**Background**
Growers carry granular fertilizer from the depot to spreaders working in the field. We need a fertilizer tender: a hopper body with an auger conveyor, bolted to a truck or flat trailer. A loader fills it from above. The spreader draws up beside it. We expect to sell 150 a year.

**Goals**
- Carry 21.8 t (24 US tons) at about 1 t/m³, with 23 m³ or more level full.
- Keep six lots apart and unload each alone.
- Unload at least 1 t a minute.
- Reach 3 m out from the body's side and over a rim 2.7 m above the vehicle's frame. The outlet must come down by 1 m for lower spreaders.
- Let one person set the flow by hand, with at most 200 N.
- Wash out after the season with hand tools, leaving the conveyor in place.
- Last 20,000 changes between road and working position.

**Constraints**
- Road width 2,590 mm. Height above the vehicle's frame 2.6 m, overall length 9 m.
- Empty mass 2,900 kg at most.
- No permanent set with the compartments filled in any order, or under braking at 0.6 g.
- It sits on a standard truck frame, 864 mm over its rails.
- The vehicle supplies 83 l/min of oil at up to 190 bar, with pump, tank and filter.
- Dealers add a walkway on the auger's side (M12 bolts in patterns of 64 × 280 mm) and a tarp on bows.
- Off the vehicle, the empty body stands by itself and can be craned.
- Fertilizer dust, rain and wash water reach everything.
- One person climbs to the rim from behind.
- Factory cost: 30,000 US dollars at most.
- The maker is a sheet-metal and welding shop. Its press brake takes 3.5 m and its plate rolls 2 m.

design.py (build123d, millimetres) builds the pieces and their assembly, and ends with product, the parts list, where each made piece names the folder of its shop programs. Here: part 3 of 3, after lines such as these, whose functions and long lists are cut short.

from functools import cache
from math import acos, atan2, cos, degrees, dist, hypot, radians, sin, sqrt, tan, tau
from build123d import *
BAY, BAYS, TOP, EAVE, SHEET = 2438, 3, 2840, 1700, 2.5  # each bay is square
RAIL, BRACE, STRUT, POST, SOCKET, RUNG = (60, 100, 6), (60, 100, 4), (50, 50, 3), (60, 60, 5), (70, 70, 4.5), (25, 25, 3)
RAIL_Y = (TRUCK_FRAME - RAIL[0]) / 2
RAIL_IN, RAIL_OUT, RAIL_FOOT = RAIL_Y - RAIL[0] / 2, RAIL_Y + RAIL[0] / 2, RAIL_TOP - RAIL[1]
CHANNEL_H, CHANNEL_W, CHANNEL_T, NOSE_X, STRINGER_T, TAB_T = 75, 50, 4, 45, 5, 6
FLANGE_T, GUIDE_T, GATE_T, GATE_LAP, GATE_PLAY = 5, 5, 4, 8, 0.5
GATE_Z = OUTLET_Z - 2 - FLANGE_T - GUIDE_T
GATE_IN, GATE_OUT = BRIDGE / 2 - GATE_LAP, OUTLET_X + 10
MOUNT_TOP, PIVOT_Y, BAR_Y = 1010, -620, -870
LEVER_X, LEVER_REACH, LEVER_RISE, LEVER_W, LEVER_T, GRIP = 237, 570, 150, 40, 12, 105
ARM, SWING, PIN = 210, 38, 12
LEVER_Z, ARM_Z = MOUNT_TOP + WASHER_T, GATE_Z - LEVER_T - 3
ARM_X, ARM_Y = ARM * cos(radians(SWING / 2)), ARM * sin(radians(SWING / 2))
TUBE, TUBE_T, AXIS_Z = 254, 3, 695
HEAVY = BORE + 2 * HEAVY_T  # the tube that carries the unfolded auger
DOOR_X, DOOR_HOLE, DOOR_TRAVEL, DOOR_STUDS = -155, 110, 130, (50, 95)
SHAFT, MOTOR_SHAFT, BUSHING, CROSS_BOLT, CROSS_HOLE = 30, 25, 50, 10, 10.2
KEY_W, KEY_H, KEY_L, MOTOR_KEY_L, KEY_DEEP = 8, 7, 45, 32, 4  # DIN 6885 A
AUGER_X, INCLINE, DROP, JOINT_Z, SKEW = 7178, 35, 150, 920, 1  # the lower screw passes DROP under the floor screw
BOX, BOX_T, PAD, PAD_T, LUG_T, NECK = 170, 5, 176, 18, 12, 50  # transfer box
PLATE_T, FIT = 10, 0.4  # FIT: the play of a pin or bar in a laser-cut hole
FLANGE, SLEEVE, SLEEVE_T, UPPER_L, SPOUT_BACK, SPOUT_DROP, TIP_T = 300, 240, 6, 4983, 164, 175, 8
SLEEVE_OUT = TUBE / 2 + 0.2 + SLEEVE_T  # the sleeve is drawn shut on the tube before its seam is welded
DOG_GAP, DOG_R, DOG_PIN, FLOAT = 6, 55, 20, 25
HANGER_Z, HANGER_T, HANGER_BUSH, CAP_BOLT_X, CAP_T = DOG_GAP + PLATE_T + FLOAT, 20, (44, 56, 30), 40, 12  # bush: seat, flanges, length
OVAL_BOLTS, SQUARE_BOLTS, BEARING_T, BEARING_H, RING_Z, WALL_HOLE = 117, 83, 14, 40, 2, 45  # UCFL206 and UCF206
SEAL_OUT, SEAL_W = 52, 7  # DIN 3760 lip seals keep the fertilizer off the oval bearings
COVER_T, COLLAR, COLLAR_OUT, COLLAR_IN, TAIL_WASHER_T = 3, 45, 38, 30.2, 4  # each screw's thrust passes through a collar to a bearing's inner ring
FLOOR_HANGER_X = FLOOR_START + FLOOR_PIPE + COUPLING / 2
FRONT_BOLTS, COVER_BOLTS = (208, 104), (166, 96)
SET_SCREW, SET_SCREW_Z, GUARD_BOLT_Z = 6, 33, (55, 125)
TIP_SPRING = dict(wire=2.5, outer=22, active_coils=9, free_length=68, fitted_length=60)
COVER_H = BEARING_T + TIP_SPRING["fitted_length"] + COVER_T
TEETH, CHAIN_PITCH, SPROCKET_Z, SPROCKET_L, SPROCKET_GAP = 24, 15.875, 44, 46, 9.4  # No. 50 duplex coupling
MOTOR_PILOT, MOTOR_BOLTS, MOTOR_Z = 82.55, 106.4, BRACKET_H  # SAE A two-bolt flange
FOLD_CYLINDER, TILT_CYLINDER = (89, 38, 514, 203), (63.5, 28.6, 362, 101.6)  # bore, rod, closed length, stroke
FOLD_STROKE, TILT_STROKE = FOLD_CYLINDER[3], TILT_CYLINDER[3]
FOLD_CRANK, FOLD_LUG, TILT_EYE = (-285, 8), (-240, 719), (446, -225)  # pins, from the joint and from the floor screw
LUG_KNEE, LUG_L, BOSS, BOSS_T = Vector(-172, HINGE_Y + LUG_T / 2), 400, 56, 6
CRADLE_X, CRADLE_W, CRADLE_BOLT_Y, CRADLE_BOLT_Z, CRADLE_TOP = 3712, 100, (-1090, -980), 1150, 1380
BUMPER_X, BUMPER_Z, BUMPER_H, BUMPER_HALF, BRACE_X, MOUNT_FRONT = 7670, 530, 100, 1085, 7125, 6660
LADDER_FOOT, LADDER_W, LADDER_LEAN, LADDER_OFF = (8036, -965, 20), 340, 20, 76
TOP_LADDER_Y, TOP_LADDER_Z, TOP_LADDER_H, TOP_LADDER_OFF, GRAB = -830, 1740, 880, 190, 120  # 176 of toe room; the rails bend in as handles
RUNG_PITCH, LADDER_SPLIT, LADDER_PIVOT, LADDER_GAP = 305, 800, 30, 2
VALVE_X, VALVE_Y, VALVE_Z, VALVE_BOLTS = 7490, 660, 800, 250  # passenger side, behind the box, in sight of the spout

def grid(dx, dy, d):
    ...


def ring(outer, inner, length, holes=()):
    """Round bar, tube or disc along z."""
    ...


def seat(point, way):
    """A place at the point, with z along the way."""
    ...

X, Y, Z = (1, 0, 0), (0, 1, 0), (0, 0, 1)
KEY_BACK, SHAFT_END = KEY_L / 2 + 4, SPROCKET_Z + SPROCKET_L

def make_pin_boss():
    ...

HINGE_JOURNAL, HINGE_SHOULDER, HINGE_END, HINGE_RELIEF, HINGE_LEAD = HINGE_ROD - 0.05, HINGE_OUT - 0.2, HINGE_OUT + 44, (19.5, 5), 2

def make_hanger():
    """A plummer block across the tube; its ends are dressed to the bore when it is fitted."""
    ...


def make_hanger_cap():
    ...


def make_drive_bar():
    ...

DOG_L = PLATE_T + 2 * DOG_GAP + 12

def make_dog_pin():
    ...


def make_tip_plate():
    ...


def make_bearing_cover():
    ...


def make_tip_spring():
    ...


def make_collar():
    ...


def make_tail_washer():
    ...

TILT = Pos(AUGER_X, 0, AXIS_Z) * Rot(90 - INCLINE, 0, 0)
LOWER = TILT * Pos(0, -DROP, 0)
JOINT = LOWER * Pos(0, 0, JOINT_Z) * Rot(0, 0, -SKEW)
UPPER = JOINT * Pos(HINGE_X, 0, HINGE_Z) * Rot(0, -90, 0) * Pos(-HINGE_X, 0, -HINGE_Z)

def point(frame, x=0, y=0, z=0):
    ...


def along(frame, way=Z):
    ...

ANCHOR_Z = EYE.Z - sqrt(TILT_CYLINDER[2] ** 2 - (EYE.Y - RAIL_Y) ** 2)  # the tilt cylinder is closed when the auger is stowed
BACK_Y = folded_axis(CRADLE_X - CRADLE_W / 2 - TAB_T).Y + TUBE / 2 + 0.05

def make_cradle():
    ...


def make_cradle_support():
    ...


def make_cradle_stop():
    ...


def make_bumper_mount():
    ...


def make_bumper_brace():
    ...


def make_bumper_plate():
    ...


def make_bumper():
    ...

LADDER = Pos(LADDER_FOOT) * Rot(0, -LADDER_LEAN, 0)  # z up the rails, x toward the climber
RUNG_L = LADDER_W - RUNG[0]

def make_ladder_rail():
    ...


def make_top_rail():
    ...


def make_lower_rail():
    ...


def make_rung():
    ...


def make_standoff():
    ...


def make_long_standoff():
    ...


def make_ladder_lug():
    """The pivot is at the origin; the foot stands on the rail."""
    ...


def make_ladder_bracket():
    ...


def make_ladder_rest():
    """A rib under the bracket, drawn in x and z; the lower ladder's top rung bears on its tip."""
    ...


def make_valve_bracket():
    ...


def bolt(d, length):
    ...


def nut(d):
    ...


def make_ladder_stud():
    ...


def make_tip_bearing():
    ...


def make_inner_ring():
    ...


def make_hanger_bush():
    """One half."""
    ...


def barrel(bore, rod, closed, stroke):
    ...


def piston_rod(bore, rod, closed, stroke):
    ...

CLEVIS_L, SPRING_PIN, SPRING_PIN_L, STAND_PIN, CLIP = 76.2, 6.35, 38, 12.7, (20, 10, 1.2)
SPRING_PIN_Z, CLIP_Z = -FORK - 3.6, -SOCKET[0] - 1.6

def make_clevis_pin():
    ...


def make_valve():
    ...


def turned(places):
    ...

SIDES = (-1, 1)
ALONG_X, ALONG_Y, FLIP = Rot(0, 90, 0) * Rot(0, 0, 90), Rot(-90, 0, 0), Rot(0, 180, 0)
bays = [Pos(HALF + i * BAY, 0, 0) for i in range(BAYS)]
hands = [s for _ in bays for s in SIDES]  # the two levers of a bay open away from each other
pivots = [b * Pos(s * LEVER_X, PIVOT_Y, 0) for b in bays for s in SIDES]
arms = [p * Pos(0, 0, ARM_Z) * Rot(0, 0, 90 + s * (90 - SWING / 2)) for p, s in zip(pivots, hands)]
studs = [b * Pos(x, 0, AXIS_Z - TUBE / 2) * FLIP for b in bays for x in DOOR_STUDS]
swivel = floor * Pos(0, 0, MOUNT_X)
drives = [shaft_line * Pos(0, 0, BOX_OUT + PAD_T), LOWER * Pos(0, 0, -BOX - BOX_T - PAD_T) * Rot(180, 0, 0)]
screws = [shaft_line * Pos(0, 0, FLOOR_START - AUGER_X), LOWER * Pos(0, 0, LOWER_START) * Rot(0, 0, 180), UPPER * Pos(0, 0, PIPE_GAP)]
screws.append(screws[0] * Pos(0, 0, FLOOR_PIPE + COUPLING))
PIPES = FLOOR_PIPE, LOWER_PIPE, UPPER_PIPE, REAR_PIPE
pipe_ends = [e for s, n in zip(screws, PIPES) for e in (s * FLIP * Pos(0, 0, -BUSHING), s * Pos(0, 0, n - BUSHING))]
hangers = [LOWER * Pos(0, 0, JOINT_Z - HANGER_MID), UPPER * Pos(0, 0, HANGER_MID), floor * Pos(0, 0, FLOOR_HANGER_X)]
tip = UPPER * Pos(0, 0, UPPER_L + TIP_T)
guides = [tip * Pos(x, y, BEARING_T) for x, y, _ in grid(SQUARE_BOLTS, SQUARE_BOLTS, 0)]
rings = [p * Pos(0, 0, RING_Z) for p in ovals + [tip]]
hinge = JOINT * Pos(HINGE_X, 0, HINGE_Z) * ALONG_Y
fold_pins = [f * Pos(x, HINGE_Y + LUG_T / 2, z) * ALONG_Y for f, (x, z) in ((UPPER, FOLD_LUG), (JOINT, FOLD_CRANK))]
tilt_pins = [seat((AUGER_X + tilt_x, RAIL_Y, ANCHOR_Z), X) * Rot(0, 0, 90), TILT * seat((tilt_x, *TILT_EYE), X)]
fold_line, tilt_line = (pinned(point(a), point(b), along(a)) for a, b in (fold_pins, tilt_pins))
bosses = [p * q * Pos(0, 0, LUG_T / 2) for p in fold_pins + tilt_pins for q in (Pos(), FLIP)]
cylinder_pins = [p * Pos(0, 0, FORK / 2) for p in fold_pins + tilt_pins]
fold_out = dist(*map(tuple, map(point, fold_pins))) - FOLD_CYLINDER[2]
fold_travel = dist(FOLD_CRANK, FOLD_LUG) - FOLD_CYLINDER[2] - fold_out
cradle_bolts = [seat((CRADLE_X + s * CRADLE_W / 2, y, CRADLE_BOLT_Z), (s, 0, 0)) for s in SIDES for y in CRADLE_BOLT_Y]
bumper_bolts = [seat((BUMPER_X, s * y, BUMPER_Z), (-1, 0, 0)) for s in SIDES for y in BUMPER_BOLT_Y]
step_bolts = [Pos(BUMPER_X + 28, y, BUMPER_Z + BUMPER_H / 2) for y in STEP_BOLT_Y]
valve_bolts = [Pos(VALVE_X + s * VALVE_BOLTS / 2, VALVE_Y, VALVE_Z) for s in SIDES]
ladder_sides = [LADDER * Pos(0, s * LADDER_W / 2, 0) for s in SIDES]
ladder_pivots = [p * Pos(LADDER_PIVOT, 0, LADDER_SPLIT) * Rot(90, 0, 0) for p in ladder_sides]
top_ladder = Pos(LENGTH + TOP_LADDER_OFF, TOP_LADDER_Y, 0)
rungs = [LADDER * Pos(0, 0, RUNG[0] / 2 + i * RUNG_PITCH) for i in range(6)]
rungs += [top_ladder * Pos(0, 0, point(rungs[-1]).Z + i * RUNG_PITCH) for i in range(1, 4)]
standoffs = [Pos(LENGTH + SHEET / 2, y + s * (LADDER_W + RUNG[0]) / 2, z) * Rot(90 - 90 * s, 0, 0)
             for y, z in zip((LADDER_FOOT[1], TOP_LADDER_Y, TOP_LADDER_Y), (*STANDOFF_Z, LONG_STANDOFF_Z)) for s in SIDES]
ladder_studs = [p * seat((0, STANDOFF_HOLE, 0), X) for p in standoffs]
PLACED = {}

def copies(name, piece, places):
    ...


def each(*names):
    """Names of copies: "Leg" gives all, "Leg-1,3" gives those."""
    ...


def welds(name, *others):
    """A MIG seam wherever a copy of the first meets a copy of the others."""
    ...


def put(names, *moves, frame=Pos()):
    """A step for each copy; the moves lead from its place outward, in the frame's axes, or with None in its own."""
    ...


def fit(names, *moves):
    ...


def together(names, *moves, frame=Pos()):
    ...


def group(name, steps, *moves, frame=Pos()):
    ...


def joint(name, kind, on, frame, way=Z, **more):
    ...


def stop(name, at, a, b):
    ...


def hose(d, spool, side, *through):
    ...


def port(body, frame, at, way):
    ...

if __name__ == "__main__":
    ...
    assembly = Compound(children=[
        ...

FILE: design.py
        *copies("Hanger", make_hanger(), hangers),  # Hanger
        *copies("Hanger cap", make_hanger_cap(), hangers),  # Hanger cap
        *copies("Hanger bush", make_hanger_bush(), turned(hangers)),  # Hanger bush
        *copies("Cap bolt", bolt(8, 25), [p * seat((s * CAP_BOLT_X, CAP_T, 0), Y) for p in hangers for s in SIDES]),  # Cap bolt
        *copies("Hanger bolt", bolt(10, 30), [p * seat((s * r, 0, 0), (s, 0, 0)) for p, r in zip(hangers, (HEAVY / 2, SLEEVE_OUT, TUBE / 2)) for s in SIDES]),  # Hanger bolt
        *copies("Drive bar", make_drive_bar(), [LOWER * Pos(0, 0, JOINT_Z - DOG_GAP - PLATE_T), UPPER * Pos(0, 0, DOG_GAP) * Rot(0, 0, 90)]),  # Drive bar
        *copies("Dog pin", make_dog_pin(), [UPPER * Pos(0, s * DOG_R, DOG_GAP - DOG_L) for s in SIDES]),  # Dog pin
        *copies("Tip plate", make_tip_plate(), [tip * Pos(0, 0, -TIP_T)]),  # Tip plate
        *copies("Tip bearing", make_tip_bearing(), [tip]),  # Tip bearing
        *copies("Tip bearing ring", make_inner_ring(), rings[3:]),  # Tip bearing ring
        *copies("Tip spring", make_tip_spring(), guides),  # Tip spring
        *copies("Bearing cover", make_bearing_cover(), [tip]),  # Bearing cover
        *copies("Guide bolt", bolt(10, 100), [p * FLIP * Pos(0, 0, BEARING_T + TIP_T) for p in guides]),  # Guide bolt
        *copies("Guide nut", nut(10), [p * Pos(0, 0, COVER_H - BEARING_T) for p in guides]),  # Guide nut
        *copies("Cover bolt", bolt(10, 25), [tip * Pos(x, y, -TIP_T) * FLIP for x, y, _ in grid(*COVER_BOLTS, 0)]),  # Cover bolt
        *copies("Cover nut", nut(10), [tip * Pos(x, y, COVER_T) for x, y, _ in grid(*COVER_BOLTS, 0)]),  # Cover nut
        *copies("Collar", make_collar(), [pipe_ends[0] * Pos(0, 0, BUSHING), pipe_ends[2] * Pos(0, 0, BUSHING), tip * Pos(0, 0, BEARING_H)]),  # Collar
        *copies("Tail washer", make_tail_washer(), [tip * Pos(0, 0, BEARING_H + COLLAR)]),  # Tail washer
        *copies("Tail bolt", bolt(10, 25), [tip * Pos(0, 0, BEARING_H + COLLAR + TAIL_WASHER_T)]),  # Tail bolt
        *copies("Fold cylinder", barrel(*FOLD_CYLINDER), [fold_line]),  # Fold cylinder
        *copies("Fold rod", piston_rod(*FOLD_CYLINDER), [fold_line * Pos(0, 0, fold_out)]),  # Fold rod
        *copies("Tilt cylinder", barrel(*TILT_CYLINDER), [tilt_line]),  # Tilt cylinder
        *copies("Tilt rod", piston_rod(*TILT_CYLINDER), [tilt_line]),  # Tilt rod
        *copies("Pin boss", make_pin_boss(), bosses),  # Pin boss
        *copies("Clevis pin", make_clevis_pin(), cylinder_pins),  # Clevis pin
        *copies("Spring pin", ring(SPRING_PIN, 3.9, SPRING_PIN_L), [p * seat((-SPRING_PIN_L / 2, 0, SPRING_PIN_Z), X) for p in cylinder_pins]),  # Spring pin
        *copies("Cradle support", make_cradle_support(), [Pos(CRADLE_X + x, 0, 0) * ALONG_X for x in (-CRADLE_W / 2 - TAB_T, CRADLE_W / 2)]),  # Cradle support
        *copies("Cradle stop", make_cradle_stop(), [Pos(CRADLE_X, BACK_Y + TAB_T, CRADLE_TOP) * Rot(90, 0, 0)]),  # Cradle stop
        *copies("Cradle", make_cradle(), [Pos(CRADLE_X, 0, 0)]),  # Cradle
        *copies("Cradle bolt", bolt(12, 30), [p * Pos(0, 0, TAB_T) for p in cradle_bolts]),  # Cradle bolt
        *copies("Cradle nut", nut(12), [p * FLIP * Pos(0, 0, CHANNEL_T) for p in cradle_bolts]),  # Cradle nut
        *copies("Bumper mount", make_bumper_mount(), [Pos(MOUNT_FRONT, s * RAIL_Y, RAIL_FOOT - POST[1] / 2) * ALONG_X for s in SIDES]),  # Bumper mount
        *copies("Bumper brace", make_bumper_brace(), [Pos(BRACE_X, s * (RAIL_OUT + BRACE[1] / 2), RAIL_FOOT - 5) * Rot(0, 90, 0) for s in SIDES]),  # Bumper brace
        *copies("Bumper plate", make_bumper_plate(), [Pos(BUMPER_X - TAB_T / 2, 0, BUMPER_Z) * Rot(0, 0, a) * ALONG_X * Pos(0, 0, -TAB_T / 2) for a in (180, 0)]),  # Bumper plate
        *copies("Bumper", make_bumper(), [Pos(BUMPER_X, 0, BUMPER_Z) * Rot(0, 0, -90)]),  # Bumper
        *copies("Bumper bolt", bolt(12, 30), [p * Pos(0, 0, TAB_T) for p in bumper_bolts]),  # Bumper bolt
        *copies("Bumper nut", nut(12), [p * FLIP * Pos(0, 0, CHANNEL_T) for p in bumper_bolts]),  # Bumper nut
        *copies("Ladder rail", make_ladder_rail(), [p * Pos(0, 0, LADDER_SPLIT) for p in ladder_sides]),  # Ladder rail
        *copies("Top rail", make_top_rail(), [top_ladder * Pos(0, s * LADDER_W / 2, TOP_LADDER_Z) for s in SIDES]),  # Top rail
        *copies("Lower rail", make_lower_rail(), ladder_sides),  # Lower rail
        *copies("Rung", make_rung(), [p * Pos(0, -RUNG_L / 2, 0) * ALONG_Y for p in rungs]),  # Rung
        *copies("Standoff", make_standoff(), standoffs[:4]),  # Standoff
        *copies("Long standoff", make_long_standoff(), standoffs[4:]),  # Long standoff
        *copies("Ladder stud", make_ladder_stud(), ladder_studs),  # Ladder stud
        *copies("Standoff nut", nut(10), [p * Pos(0, 0, CHANNEL_T) for p in ladder_studs]),  # Standoff nut
        *copies("Ladder lug", make_ladder_lug(), [p * q * Pos(0, 0, LADDER_GAP / 2) for q in (Pos(), Rot(180, 0, 0)) for p in ladder_pivots]),  # Ladder lug
        *copies("Ladder washer", ring(20, 10.5, LADDER_GAP), [p * Pos(0, 0, -LADDER_GAP / 2) for p in ladder_pivots]),  # Ladder washer
        *copies("Ladder bolt", bolt(10, 30), [p * Pos(0, 0, TAB_T + LADDER_GAP / 2) for p in ladder_pivots]),  # Ladder bolt
        *copies("Ladder nut", nut(10), [p * FLIP * Pos(0, 0, TAB_T + LADDER_GAP / 2) for p in ladder_pivots]),  # Ladder nut
        *copies("Ladder bracket", make_ladder_bracket(), [Pos(0, LADDER_FOOT[1], 0)]),  # Ladder bracket
        *copies("Ladder rest", make_ladder_rest(), [Pos(0, LADDER_FOOT[1] + TAB_T / 2, 0) * Rot(90, 0, 0)]),  # Ladder rest
        *copies("Step bolt", bolt(10, 25), [p * Pos(0, 0, TAB_T) for p in step_bolts]),  # Step bolt
        *copies("Step nut", nut(10), [p * FLIP * Pos(0, 0, CHANNEL_T) for p in step_bolts]),  # Step nut
        *copies("Valve bracket", make_valve_bracket(), [Pos(VALVE_X, 0, 0)]),  # Valve bracket
        *copies("Valve", make_valve(), [Pos(VALVE_X, VALVE_Y, VALVE_Z)]),  # Valve
        *copies("Valve bolt", bolt(10, 30), [p * Pos(0, 0, 12) for p in valve_bolts]),  # Valve bolt
        *copies("Valve nut", nut(10), [p * FLIP * Pos(0, 0, FLANGE_T) for p in valve_bolts]),  # Valve nut
    ])

    UP, DOWN, FORWARD, BACK, NEAR, FAR = (0, 0, 300), (0, 0, -300), (-300, 0, 0), (300, 0, 0), (0, -300, 0), (0, 300, 0)
    SIX, FOUR, THREE, TWO = range(1, 7), range(1, 5), range(1, 4), range(1, 3)
    GATE_TRAVEL, LADDER_FOLD = 2 * ARM_Y, 180 + 2 * degrees(atan2(LADDER_PIVOT - RUNG[0] / 2, LADDER_SPLIT))
    reach = hypot(RAIL_Y, AXIS_Z - ANCHOR_Z), hypot(*TILT_EYE)
    shut, out = (degrees(acos((reach[0] ** 2 + reach[1] ** 2 - (TILT_CYLINDER[2] + s) ** 2) / (2 * reach[0] * reach[1]))) for s in (0, TILT_STROKE))
    TILT_RANGE = out - shut

    def set_thread(outer, bore=SHAFT):
        return [{"male": False, "d": SET_SCREW, "pitch": 1, "from": [0, -outer, SET_SCREW_Z], "to": [0, -bore / 2, SET_SCREW_Z]}]

    def male(d, pitch, start, end):
        return [{"male": True, "d": d, "pitch": pitch, "from": [0, 0, start], "to": [0, 0, end]}]

    oval = {"bought": "oval flanged bearing unit, shaft 30, bolts 117 apart, for M14"}
    four_bolt = {"bought": "square flanged bearing unit, shaft 30, bolts 83 apart, for M10"}
    # The motors run in series. Each one's relief opens across its own two ports, so that both get 95 bar, 290 Nm, at once.
    motor = {"bought": "hydraulic orbit motor 220 cm3, SAE A two-bolt flange, keyed shaft 25, high-pressure shaft seal, 190 bar, with a cross-port relief of 95 bar", "material": "steel"}
    cylinder = "hydraulic actuator: cylinder {}, fork ends for 1 inch pins, with port restrictors and a load-holding brake valve, 190 bar"
    fold, tilt = ({"bought": cylinder.format(size), "material": "steel"} for size in ("3-1/2 x 8 inch, 514 closed", "2-1/2 x 4 inch, 362 closed"))
    housing, race = {"material": "cast iron", "finish": "black paint", "grams": 800}, {"material": "bearing steel 100Cr6", "finish": "bright steel", "grams": 140, "threads": set_thread(19.85)}
    stainless = {"material": "stainless steel 304", "finish": "stainless steel"}
    fasteners = {  # class A2-70; screws in tapped holes have a locking patch
        "ISO4017 M6x10": "Guard bolt, Lid bolt", "ISO4017 M8x16": "Lamp bolt", "ISO4017 M8x25": "Cap bolt", "ISO4017 M10x25": "Tail bolt, Cover bolt, Step bolt",
        "ISO4017 M10x30": "Outlet bolt, Front bolt, Hanger bolt, Ladder bolt, Valve bolt", "ISO4017 M12x20": "Catwalk bolt",
        "ISO4017 M12x30": "Cradle bolt, Bumper bolt", "ISO4017 M12x40": "Motor bolt", "ISO4017 M12x50": "Swivel bolt", "ISO4017 M14x30": "Bearing bolt",
        "ISO7040 M8": "Lamp nut, Door nut", "ISO7040 M10": "Standoff nut, Cross nut, Guide nut, Cover nut, Ladder nut, Step nut, Valve nut",  # the guide nuts are only run down to the cover
        "ISO7040 M12": "Catwalk nut, Swivel nut, Motor nut, Cradle nut, Bumper nut", "ISO7040 M16": "Lever nut",
        "ISO7040 M24": "Hinge nut",
        "ISO4026 M6x6": "Set screw"}
    pieces = {name: {"folder": name.lower().replace(" ", "_")} | stainless for name in PLACED}  # the springs are hard 302 wire
    pieces["Gate pin"]["folder"] = pieces["Lever stop"]["folder"] = "pin"
    pieces |= {name: {"bought": size} | stainless for size, names in fasteners.items() for name in names.split(", ")}
    for name in ("Stand", "Foot", "Bumper"):
        pieces[name] |= {"material": "mild steel S235", "finish": "grey paint"}
    for name in ("Wear ring", "Swivel liner", "Clamp pad"):
        pieces[name] |= {"material": "acetal (POM)", "finish": "white plastic"}
    pieces["Friction washer"] |= {"material": "phenolic laminate", "finish": "brown plastic"}
    pieces["Hinge rod"] |= {"material": "alloy steel 42CrMo4", "finish": "zinc steel"}
    pieces |= {
        "Cross bolt": {"bought": "hexagon bolt ISO 4014 M10 x 130, plain shank, A2-70", "grams": 90, "threads": male(10, 1.5, -98, -130)} | stainless,
        "Outlet nut": {"bought": "serrated flange nut M10, A2, DIN 6923", "grams": 13, "threads": [{"male": False, "d": 10, "pitch": 1.5, "from": [0, 0, 0], "to": [0, 0, 10]}]} | stainless,
        "Hinge washer": {"bought": "heavy washer 25 x 50 x 10, DIN 7349, A2", "grams": 115} | stainless,
        "Hinge bush": {"bought": "flanged composite bush 30 x 34 x 26, flange 42", "material": "mild steel strip with sintered bronze and PTFE lining", "finish": "tin-plated steel", "grams": 46},
        "Hanger bush": {"bought": "half of a split screw-conveyor hanger bearing, shaft 30, oil-impregnated maple", "material": "maple", "finish": "maple", "grams": 15},
        **{name: {"bought": f"rotary shaft seal {d} x {SEAL_OUT} x {SEAL_W}, type A, nbr, stainless spring", "material": "rubber", "finish": "black rubber", "grams": 18}
           for name, d in (("Shaft seal", SHAFT), ("Collar seal", COLLAR_OUT))},
        "Guide bolt": {"bought": "hexagon bolt ISO 4014 M10 x 100, plain shank, A2-70", "grams": 72, "threads": male(10, 1.5, -74, -100)} | stainless,
        "Door stud": {"bought": "weld stud M8 x 20, ISO 13918 PT, A2", "grams": 8, "threads": male(8, 1.25, 1, 20)} | stainless,
        "Ladder stud": {"bought": "weld stud M10 x 20, ISO 13918 PT, A2", "grams": 12, "threads": male(10, 1.5, 2, 20)} | stainless,
        "Grease nipple": {"bought": "grease nipple M6, DIN 71412 A, straight, A2", "grams": 3, "threads": male(6, 1, -5.5, 0)} | stainless,
        "Clevis pin": {"bought": "clevis pin 1 x 3 inch, 1/4 inch cross hole, hardened, zinc-plated", "material": "steel C45", "finish": "zinc steel", "grams": 330},
        "Stand pin": {"bought": "grooved clevis pin 1/2 x 3 inch, stainless", "grams": 80} | stainless,
        "Spring pin": {"bought": "slotted spring pin 1/4 x 1-1/2 inch, stainless", "material": "stainless spring steel 301", "finish": "stainless steel", "grams": 6},
        "Stand clip": {"bought": "DIN6799 10"}, "Ladder washer": {"bought": "NYLON M10"},
        "Grip": {"bought": "push-on grip for 40 x 12 flat bar", "material": "rubber", "finish": "black rubber", "grams": 35},
        "Oval bearing": oval | housing, "Oval bearing ring": oval | race, "Tip bearing": four_bolt | housing, "Tip bearing ring": four_bolt | race,
        "Motor": motor | {"finish": "black paint", "grams": 7500}, "Motor shaft": motor | {"finish": "bright steel", "grams": 450},
        "Fold cylinder": fold | {"finish": "black paint", "grams": 11000}, "Fold rod": fold | {"finish": "chrome", "grams": 6000},
        "Tilt cylinder": tilt | {"finish": "black paint", "grams": 5000}, "Tilt rod": tilt | {"finish": "chrome", "grams": 3000},
        **{name: {"bought": f"sprocket 50B24, bore {bore}, keyway 8", "material": "steel C45", "finish": "blackened steel", "grams": 1700, "threads": set_thread(38, bore)}
           for name, bore in (("Sprocket", SHAFT), ("Motor sprocket", MOTOR_SHAFT))},
        **{name: {"bought": f"parallel key DIN6885 A 8 x 7 x {length}, steel C45", "material": "steel C45", "finish": "bright steel", "grams": 0.42 * length}
           for name, length in (("Key", KEY_L), ("Motor key", MOTOR_KEY_L))},
        "Chain": {"bought": "coupling chain No. 50 duplex, 23 links and a connector", "material": "steel", "finish": "blackened steel", "grams": 760},
        "Valve": {"bought": "four-section hydraulic lever valve, series circuit, 83 l/min, relief 190 bar, port reliefs of 80 bar on the fold section only, lock on the tilt lever",
                  "material": "cast iron", "finish": "black paint", "grams": 18000}}  # pump, tank and their two lines come with the truck

    def screw(n, pipe, flights):
        """The steps that weld up the nth length of screw."""
        return [*fit(pipe), *fit(flights, (0, 0, PIPES[n - 1] + 10)), *fit(f"Bushing-{2 * n - 1},{2 * n}")]

    def cross(*numbers):
        return [step for n in numbers for step in fit(f"Cross bolt-{n}, Cross nut-{n}")]

    def hanger(n):
        pair = f"{2 * n - 1},{2 * n}"
        return [*fit(f"Hanger bush-{pair}", FAR), *fit(f"Hanger-{n}", NEAR), *fit(f"Hanger cap-{n}", FAR), *fit(f"Cap bolt-{pair}")]

    def dog(n, *pins):
        return group(f"dog {n}", [*fit(f"Stub shaft-{n}"), *put(f"Drive bar-{n}", UP, frame=pipe_ends[n + 2]), *pins], UP, frame=pipe_ends[n + 2]) + hanger(n)

    def drive(n):
        a, b, at, slip = 2 * n - 1, 2 * n, drives[n - 1], (0, 0, SHAFT_END + 3)
        return [*put(("Shaft seal", "Collar seal-2")[n - 1], (0, 0, SHAFT_END + 3 + PAD_T), FAR, frame=at),
                *together(f"Oval bearing-{n + 1}, Oval bearing ring-{n + 1}", slip, FAR, frame=at),
                *fit(f"Bearing bolt-{a + 2}", (0, 0, 33), (0, -60, 0)), *fit(f"Bearing bolt-{b + 2}", (0, 0, 33), (0, 60, 0)),
                *fit(f"Set screw-{n + 1}, Key-{n}"), *put(f"Sprocket-{n}", (0, 0, SPROCKET_L + 3), FAR, frame=at), *put(f"Motor sprocket-{n}", FAR, frame=at),
                *group(f"motor {n}", [*together(f"Motor-{n}, Motor shaft-{n}", UP), *fit(f"Motor key-{n}")], (0, 0, 100), frame=at),
                *fit(f"Set screw-{a + 4},{b + 4}"), *fit(f"Motor bolt-{a},{b}", (0, 0, 200)), *fit(f"Motor nut-{a},{b}", (0, 0, 21)),
                {"put": [f"Chain-{n}"], "in_place": "wound"}, *fit(f"Motor guard-{n}", (170, 0, 0)), *fit(f"Guard bolt-{a},{b}")]

    product = {
        "name": "Fertilizer tender body with folding side auger",
        "yearly": 150,
        "pieces": pieces,

        "bodies": {
            "frame": ["Rail-1"],
            **{f"lever {i}": each(*(f"{p}-{i}" for p in ("Lever", "Grip", "Lever shaft", "Lever arm", "Gate pin", "Lever spring", "Lever nut"))) for i in SIX},
            **{f"gate {i}": [f"Gate-{i}"] for i in SIX},
            **{f"door {i}": [f"Door-{i}"] for i in THREE},
            "floor screw": each("Floor pipe", "Rear floor pipe", "Floor flight", "Bushing-1,2,7,8", "Front shaft", "Coupling shaft", "Floor shaft", "Collar-1", "Cross bolt-1,2,7,8", "Cross nut-1,2,7,8",
                                "Oval bearing ring-1,2", "Sprocket-1", "Motor sprocket-1", "Chain-1", "Key-1", "Motor key-1", "Motor shaft-1", "Set screw-1,2,5,6"),
            "tilt": each("Slide plate", "Neck", "Tilt arm", "Box shell", "Box head", "Box foot", "Box cover", "Motor plate", "Motor bracket", "Motor guard", "Guard bolt",
                         "Motor", "Motor bolt", "Motor nut", "Oval bearing-2,3", "Bearing bolt-3,4,5,6", "Lower tube", "Tube flange-1", "Hinge plate", "Hinge rod", "Hinge nut",
                         "Hinge washer", "Box lid", "Sump door", "Lid bolt-5,6,7,8,9,10,11,12", "Shaft seal", "Collar seal-2",
                         "Hanger-1", "Hanger cap-1", "Hanger bush-1,2", "Cap bolt-1,2", "Hanger bolt-1,2", "Pin boss-3,6,7", "Clevis pin-2,4", "Spring pin-2,4"),
            "lower screw": each("Lower pipe", "Incline flight-1", "Bushing-3,4", "Lower shaft", "Stub shaft-1", "Drive bar-1", "Collar-2", "Cross bolt-3,4", "Cross nut-3,4",
                                "Oval bearing ring-3", "Sprocket-2", "Motor sprocket-2", "Chain-2", "Key-2", "Motor key-2", "Motor shaft-2", "Set screw-3,7,8"),
            "fold": each("Upper tube", "Outlet tube", "Sleeve", "Tube flange-2", "Hinge ear", "Pivot tube", "Grease nipple", "Doubler", "Cylinder lug", "Spout", "Hanger-2", "Hanger bolt-3,4", "Tip plate",
                         "Hinge bush", "Lug rib", "Ear rib", "Hanger cap-2", "Hanger bush-3,4", "Cap bolt-3,4",
                         "Bearing cover", "Guide bolt", "Guide nut", "Cover bolt", "Cover nut", "Tip spring", "Pin boss-1,2", "Clevis pin-1", "Spring pin-1"),
            "float": ["Tip bearing-1"],
            "upper screw": each("Upper pipe", "Incline flight-2,3,4,5,6", "Bushing-5,6", "Stub shaft-2", "Tail shaft", "Drive bar-2", "Dog pin", "Cross bolt-5,6", "Cross nut-5,6",
                                "Tip bearing ring", "Set screw-4", "Collar-3", "Tail washer", "Tail bolt"),
            "fold barrel": ["Fold cylinder-1"], "fold rod": ["Fold rod-1"], "tilt barrel": ["Tilt cylinder-1"], "tilt rod": ["Tilt rod-1"],
            "ladder": each("Lower rail", "Rung-1,2,3", "Ladder lug-1,2")},
        "joins": [
            *welds("Rail", "Rail", "Cross tube", "Cross channel", "Nose rail", "Socket", "Leg", "End leg", "Diagonal", "Leg plate", "Pivot mount", "Bumper mount"),
            *welds("Nose channel", "Nose rail", "Tank bracket"), *welds("Tank tab", "Nose rail"), *welds("Stand", "Foot"), *welds("Knee", "Leg", "Cross tube"),
            *welds("Leg", "Side stringer", "Mount arm"), *welds("Diagonal", "Side stringer"), *welds("End leg", "End stringer"),
            *welds("Mount arm", "Pivot bar", "Mount bar", "Lever stop"), *welds("Mount bar", "Mount plate", "Lever stop", "Cradle support"), *welds("Cradle support", "Pivot bar", "Cradle stop"),
            *welds("Hopper side", "Hopper end", "Side stringer", "Outlet flange", "Divider", "Left gusset", "Right gusset", "Front panel", "Middle panel", "Rear panel", "Far panel"),
            *welds("Hopper end", "End stringer", "Outlet flange", "Left gusset", "Right gusset", "End wall", "Bay wall"),
            *(w for wall in ("End wall", "Bay wall", "Divider", "Corner pad") for w in welds(wall, "Front panel", "Middle panel", "Rear panel", "Far panel")),
            *welds("Corner pad", "End wall", "Lifting eye"), *welds("Handle", "End wall"), *welds("Outlet flange", "Divider"), *welds("Trough flange", "Trough end", "Trough front"),
            *welds("Trough", "Trough end", "Trough front", "Trough flange", "Door stud"), *welds("Trough end", "Floor tube", "Middle floor tube", "Rear floor tube"),
            *welds("Pivot mount", "Rear floor tube", "Bumper mount"), *welds("Bumper mount", "Anchor", "Bumper brace", "Bumper plate"), *welds("Bumper brace", "Bumper plate", "Valve bracket"),
            *welds("Lever arm", "Lever shaft", "Gate pin"), *([f"Grip-{i}", f"Lever-{i}", "press"] for i in SIX),
            *([f"Floor flight-{i}", "Floor pipe-1" if i < 4 else "Rear floor pipe-1", "weld"] for i in range(1, 6)), *([f"Incline flight-{i}", "Upper pipe-1" if i > 1 else "Lower pipe-1", "weld"] for i in SIX),
            *([f"{s} flight-{i}", f"{s} flight-{i + 1}", "weld"] for s, some in (("Floor", (1, 2, 4)), ("Incline", range(2, 6))) for i in some),
            *welds("Bushing", "Floor pipe", "Rear floor pipe", "Lower pipe", "Upper pipe"), *welds("Tip plate", "Guide bolt", "Cover bolt"),  # the bolts' heads are tacked
            *welds("Drive bar", "Stub shaft", "Dog pin"), *welds("Neck", "Slide plate", "Tilt arm"),
            *welds("Box shell", "Tilt arm", "Box head", "Box foot", "Box cover", "Motor plate-1"), *welds("Box foot", "Motor plate-2"), *welds("Motor plate", "Motor bracket"),
            *welds("Lower tube", "Box head", "Tube flange", "Hinge plate"), *welds("Tube flange", "Hinge plate", "Hinge ear", "Sleeve"),
            *welds("Upper tube", "Tube flange", "Sleeve", "Doubler"), *welds("Outlet tube", "Upper tube", "Spout", "Tip plate"), *welds("Doubler", "Cylinder lug", "Sleeve"), *welds("Hinge ear", "Sleeve", "Pivot tube"),
            *welds("Lug rib", "Doubler", "Cylinder lug"), *welds("Ear rib", "Sleeve", "Hinge ear"), *welds("Top rail", "Rung", "Standoff", "Long standoff"),
            *welds("Pin boss", "Cylinder lug", "Hinge plate", "Anchor", "Tilt arm"),
            *welds("Ladder rail", "Rung", "Standoff", "Ladder lug"), *welds("Lower rail", "Rung", "Ladder lug"), *([stud, "End wall-2", "weld"] for stud in each("Ladder stud")), *welds("Ladder bracket", "Rung", "Ladder rest"),
            *([f"Hinge bush-{i}", "Pivot tube-1", "press"] for i in TWO),
            ["Collar seal-1", "Bearing plate-1", "press"], ["Shaft seal-1", "Motor plate-1", "press"], ["Collar seal-2", "Motor plate-2", "press"],
            *([f"Spring pin-{i}", f"Clevis pin-{i}", "press"] for i in FOUR)],
        "joints": [
            *(joint(f"lever {i}", "hinge", "frame", pivots[i - 1] * Pos(0, 0, MOUNT_TOP), (0, 0, hands[i - 1]), range=[0, SWING], holds_by=[f"Friction washer-{i}", f"Lever-{i}"]) for i in SIX),
            *(joint(f"gate {i}", "slide", "frame", bays[(i - 1) // 2] * Pos(hands[i - 1] * GATE_OUT / 2, 0, GATE_Z), (0, -1, 0), range=[0, GATE_TRAVEL]) for i in SIX),
            *(joint(f"door {i}", "slide", "frame", studs[2 * i - 1], (-1, 0, 0), range=[0, DOOR_TRAVEL], holds_by=[f"Door nut-{2 * i}", f"Door-{i}"]) for i in THREE),
            joint("floor screw", "hinge", "frame", screws[0]),
            joint("tilt", "hinge", "frame", swivel, range=[0, TILT_RANGE]),
            joint("lower screw", "hinge", "tilt", screws[1], after={"fold": 90}),
            joint("fold", "hinge", "tilt", hinge, range=[0, 90], holds_by=["Fold cylinder-1", "Fold rod-1"]),
            joint("float", "slide", "fold", tip, range=[0, FLOAT]),
            joint("upper screw", "hinge", "float", tip),
            joint("fold barrel", "hinge", "fold", fold_pins[0], range=[-15, 15]),
            joint("fold rod", "slide", "fold barrel", fold_line, range=[0, fold_travel]),
            joint("tilt barrel", "hinge", "frame", tilt_pins[0], range=[-15, 15]),
            joint("tilt rod", "slide", "tilt barrel", tilt_line, range=[0, TILT_STROKE], after={"fold": 90}, holds_by=["Tilt cylinder-1", "Tilt rod-1"]),
            joint("ladder", "hinge", "frame", ladder_pivots[0], range=[0, LADDER_FOLD], holds_by=["Ladder washer-1", "Ladder lug-1"])],
        "stops": [
            *(s for i in SIX for s in (stop(f"lever {i}", 0, f"Gate-{i}", f"Gate guide-{(i + 1) // 2}"), stop(f"lever {i}", SWING, f"Lever-{i}", f"Lever stop-{i}"))),
            *(s for i in THREE for s in (stop(f"door {i}", 0, f"Door-{i}", f"Door stud-{2 * i}"), stop(f"door {i}", DOOR_TRAVEL, f"Door-{i}", f"Door stud-{2 * i - 1}"))),
            stop("fold", 0, "Upper tube-1", "Cradle-1"), stop("fold", 90, "Tube flange-2", "Tube flange-1"),
            stop("tilt rod", 0, "Tilt rod-1", "Tilt cylinder-1"), stop("tilt rod", TILT_STROKE, "Tilt rod-1", "Tilt cylinder-1"),
            stop("float", 0, "Tip bearing-1", "Tip plate-1"), stop("float", FLOAT, "Drive bar-2", "Hanger bush-4"),
            stop("ladder", 0, "Rung-3", "Ladder rest-1"), stop("ladder", LADDER_FOLD, "Lower rail-1", "Ladder rail-1")],
        "loops": [
            *({"between": [f"gate {i}", f"lever {i}"], "type": "slot", "at": point(arms[i - 1], ARM, 0, LEVER_T + 5), "axis": Z, "along": X} for i in SIX),
            {"between": ["fold rod", "tilt"], "at": point(fold_pins[1]), "axis": along(fold_pins[1])},
            {"between": ["tilt rod", "tilt"], "at": point(tilt_pins[1]), "axis": X}],
        "followers": [{"joint": "upper screw", "between": ["Dog pin-1", "Drive bar-1"], "pushed": True}],
        "springs": [
            *({"copy": f"Tip spring-{i}", "from": ["float", point(p)], "to": ["fold", point(p, z=TIP_SPRING["fitted_length"])]} for i, p in enumerate(guides, 1)),
            *({"copy": f"Lever spring-{i}", "from": [f"lever {i}", point(p, z=ARM_Z + LEVER_T)], "to": ["frame", point(p, z=MOUNT_TOP - STRUT[1])]} for i, p in enumerate(pivots, 1))],
        "cables": [  # hydraulic hoses, without their fittings and clamps
            *(hose(28, 3, s, ["frame", (7575 + 15 * s, 480, 1030), (0, -1, 0)], ["frame", (7540 + 15 * s, 280, 700), (0, -0.3, -1)],
                   port("tilt", drives[0], (58, 22 * s, MOTOR_Z + 45), X)) for s in SIDES),
            *(hose(28, 2, s, ["frame", (7490 + 15 * s, 480, 1060), (0, -1, 0)], ["frame", (7400, 300 + 20 * s, 700), (0, -0.2, -1)],
                   port("tilt", drives[1], (58, 22 * s, MOTOR_Z + 45), X)) for s in SIDES),
            *(hose(20, 1, s, ["frame", (7340, 620 + 15 * s, 1020), (-1, 0, 0)], ["frame", (7200, 530, z + ANCHOR_Z + 60), (0, -0.8, -0.6)],
                   port("tilt barrel", tilt_line, (0, TILT_CYLINDER[0] / 2 + 18, z), Y)) for s, z in zip(SIDES, (90, 130 + TILT_STROKE))),
            *(hose(20, 0, s, ["frame", (7280, 630 + 12 * s, 1100), (-1, 0, 0)], ["frame", (6880 + 12 * s, 380, 1040), (0, -1, 0)], ["frame", (6880 + 12 * s, -200, 920), (0, -1, 0)],
                   ["tilt", point(hinge, z=HINGE_END + 55 - 12 * s), along(JOINT, (-1, 0, 0.4))],  # across the hinge's axis, so that folding takes no length
                   port("fold barrel", fold_line, (0, FOLD_CYLINDER[0] / 2 + 18, z), (0, 0.5, 1))) for s, z in zip(SIDES, (90, 130 + FOLD_STROKE)))],
        "order": [
            *put("Rail", BACK), *put("Cross tube, Cross channel, Socket, Leg, Diagonal, Knee", UP), *put("Nose rail, Nose channel", FORWARD),
            *put("Tank tab, Tank bracket, Bumper mount, Bumper brace", DOWN), *fit("Leg plate"), *put("Bumper plate", BACK), *put("Pivot mount, Anchor", UP), *fit("Pin boss-4,5", (0, 0, 20)), *put("Valve bracket", FAR),
            *put("Mount arm", NEAR), *put("Pivot bar, Mount bar", UP), *put("Mount plate", NEAR), *put("Lever stop, Cradle support", UP), *put("Cradle stop", NEAR),
            *(s for i in FOUR for s in group(f"stand {i}", put(f"Foot-{i}, Stand-{i}", UP), (0, 0, -800))), *fit("Stand pin"), *fit("Stand clip", (-25, 0, 0)),
            *group("floor housing", put("Trough, Trough end, Trough front, Floor tube, Middle floor tube, Rear floor tube, Trough flange", UP) + put("Door stud", DOWN), (0, 0, 800)),
            *put("End leg, Gate guide, Outlet flange", UP), *fit("Outlet bolt, Outlet nut", (0, 0, 32)),
            *group("box", [*put("Hopper side, Hopper end, Left gusset, Right gusset", (0, 0, 1000)), *put("Side stringer, End stringer", DOWN),
                           *put("Divider, Bay wall, End wall", (0, 0, 1000)), *fit("Front panel, Middle panel, Rear panel, Far panel", NEAR),
                           *fit("Corner pad", FORWARD), *fit("Lifting eye", FAR), *put("Handle", FORWARD), *fit("Ladder stud")], (0, 0, 600)),
            *fit("Catwalk bolt, Catwalk nut, Lamp bolt"), *fit("Lamp nut", (0, 0, 20)),
            *put("Gate", (0, -1000, 0)),
            *(s for i in SIX for s in group(f"lever shaft {i}", fit(f"Lever arm-{i}, Lever shaft-{i}, Gate pin-{i}") + fit(f"Lever spring-{i}", UP), DOWN)),
            *put("Friction washer, Lever, Lever nut", (0, 0, 57), NEAR), *put("Grip", UP), *put("Door, Door nut", DOWN),
            *fit("Bearing plate, Front bolt"),
            *group("floor screw", [*screw(1, "Floor pipe", "Floor flight-1,2,3"), *fit("Front shaft, Collar-1, Coupling shaft"),
                                   *group("rear length", screw(4, "Rear floor pipe", "Floor flight-4,5") + fit("Floor shaft"), BACK), *cross(1, 2, 7, 8), *hanger(3)], (6600, 0, 0)),
            *put("Collar seal-1", (-100, 0, 0)), *together("Oval bearing-1, Oval bearing ring-1", (-100, 0, 0)), *fit("Bearing bolt-1,2, Set screw-1, Hanger bolt-5,6", (0, 0, 40)),
            *put("Hatch lid", (0, 0, 60), (2 * BAY - FLOOR_HANGER_X, 0, 0), (0, 1400, 0)), *fit("Lid bolt-1,2,3,4", (0, 0, 20)), *put("Swivel shim, Spacer ring, Wear ring, Swivel liner", (600, 0, 0)),
            *group("lower auger", [*fit("Box shell, Box head, Box cover"), *fit("Box foot", DOWN), *put("Tilt arm, Neck, Slide plate", FORWARD), *fit("Motor plate, Motor bracket, Lower tube, Tube flange-1"),
                                   *put("Hinge plate", FORWARD, frame=JOINT), *fit("Pin boss-3,6,7")], (1000, 0, 0)),
            *put("Clamp pad-2,1, Clamp plate-2,1", (0, 0, 230), (0, 900, 0)), *put("Clamp pad-3,4, Clamp plate-3,4", (0, 0, -450)), *fit("Swivel bolt"), *fit("Swivel nut", (0, 0, 20)),
            *group("lower screw", [*screw(2, "Lower pipe", "Incline flight-1"), *fit("Lower shaft"), *fit("Collar-2", UP), *dog(1), *cross(3, 4)], (0, 0, 1300), frame=LOWER),
            *fit("Hanger bolt-1,2", (0, 0, 40)), *drive(1), *drive(2),
            *fit("Box lid"), *put("Sump door", (0, -100, 0), frame=TILT), *fit("Lid bolt-5,6,7,8,9,10,11,12", (0, 0, 20)),
            *together("Tilt cylinder, Tilt rod", FAR), *together("Fold cylinder, Fold rod", UP, frame=JOINT),
            *put("Cradle", (0, -500, 0)), *put("Cradle bolt-1,2", (-60, 0, 0), NEAR), *put("Cradle bolt-3,4", (60, 0, 0), NEAR), *fit("Cradle nut", (0, 0, 22)),
            *group("upper auger", [*fit("Upper tube, Outlet tube"), *put("Sleeve, Tube flange-2", DOWN, frame=UPPER), *put("Hinge ear, Ear rib", FORWARD, frame=UPPER),
                                   *put("Doubler, Cylinder lug, Lug rib", LUG_KNEE, frame=UPPER), *fit("Pivot tube, Spout", UP),
                                   *group("tube end", fit("Tip plate, Guide bolt, Cover bolt", UP), UP, frame=UPPER), *fit("Pin boss-1,2, Grease nipple, Hinge bush", (0, 0, 30)),
                                   *group("upper screw", [*screw(3, "Upper pipe", "Incline flight-2,3,4,5,6"), *fit("Tail shaft"), *dog(2, *fit("Dog pin", DOWN)), *cross(5, 6)], (0, 0, -5200), frame=UPPER),
                                   *fit("Hanger bolt-3,4", (0, 0, 40)), *together("Tip bearing, Tip bearing ring", UP, frame=UPPER),
                                   *fit("Set screw-4, Collar-3, Tail washer, Tail bolt, Tip spring, Bearing cover, Cover nut, Guide nut")], (0, 0, 500), frame=JOINT),
            *fit("Hinge rod", DOWN), *fit("Hinge washer, Hinge nut", (0, 0, 40)), *fit("Clevis pin-1", (0, 0, 80), (700, 0, 0)), *fit("Clevis pin-2,3,4", (0, 0, 80)), *fit("Spring pin-1,3,4", (0, 0, 45)), *put("Spring pin-2", (45, 0, 0), DOWN, frame=JOINT),
            *put("Bumper", BACK), *fit("Bumper bolt, Bumper nut", (0, 0, 40)),
            *group("upper ladder", [*fit("Ladder rail"), *put("Rung-4,5,6, Ladder lug-3,4", BACK, frame=LADDER), *put("Standoff-1,2, Ladder bracket", FORWARD), *put("Ladder rest", BACK)], BACK),
            *group("top ladder", [*fit("Top rail"), *put("Rung-7,8,9", BACK), *put("Standoff-3,4, Long standoff", FORWARD)], BACK), *fit("Step bolt, Step nut, Standoff nut", (0, 0, 30)),
            *group("lower ladder", [*fit("Lower rail"), *put("Rung-1,2,3, Ladder lug-1,2", BACK, frame=LADDER)], DOWN, frame=LADDER), *put("Ladder washer", BACK), *fit("Ladder bolt, Ladder nut", (0, 0, 40)),
            *put("Valve", (0, 0, 50), FAR), *fit("Valve bolt, Valve nut")],
        # The truck's frame carries the rails and ends ahead of the bumper mounts; its tie-down bolts are left out
        # The stands and the lifting eyes take only the empty body, with its auger folded.
        "stands": False, "mounted": each("Rail"),
        "carries": [{"on": each("Hopper side", "Hopper end"), "newtons": 248000}],  # level full; the rating is 214 kN
        "spec": {
            "size": [None, 2490, TOP], "grams": 2140000,
            "work": [{"drive": "lever 1", "by": "hand", "out": "gate 1", "travel": 120, "newtons": 400},
                     {"drive": "fold rod", "by": "fluid", "out": "fold", "travel": 90, "newtons": 2250000, "rated": 49800},  # a tube still full of fertilizer, beside the auger's own weight
                     {"drive": "tilt rod", "by": "fluid", "out": "tilt", "travel": 10, "newtons": 5500000, "rated": 48000}],
            "loads": [{"joint": "floor screw", "newton_metres": 290}, {"joint": "lower screw", "newton_metres": 290}, {"joint": "lever 1", "newtons": 400},
                      *({"on": rung, "newtons": 1200, "way": [0, 0, -1]} for rung in each("Rung-1,8")), {"on": "Handle-1", "newtons": 400, "way": [0, 0, -1]}]},
        "show": [{"move": {"fold": 90}, "seconds": 2}, {"move": {"tilt rod": TILT_STROKE}, "seconds": 0.8},
                 {"move": {"floor screw": -720, "lower screw": -720, "lever 1": SWING, "lever 4": SWING}, "seconds": 1.5, "steady": True},
                 {"move": {"floor screw": -1440, "lower screw": -1440, "lever 1": 0, "lever 4": 0}, "seconds": 1.5, "steady": True}],
    }
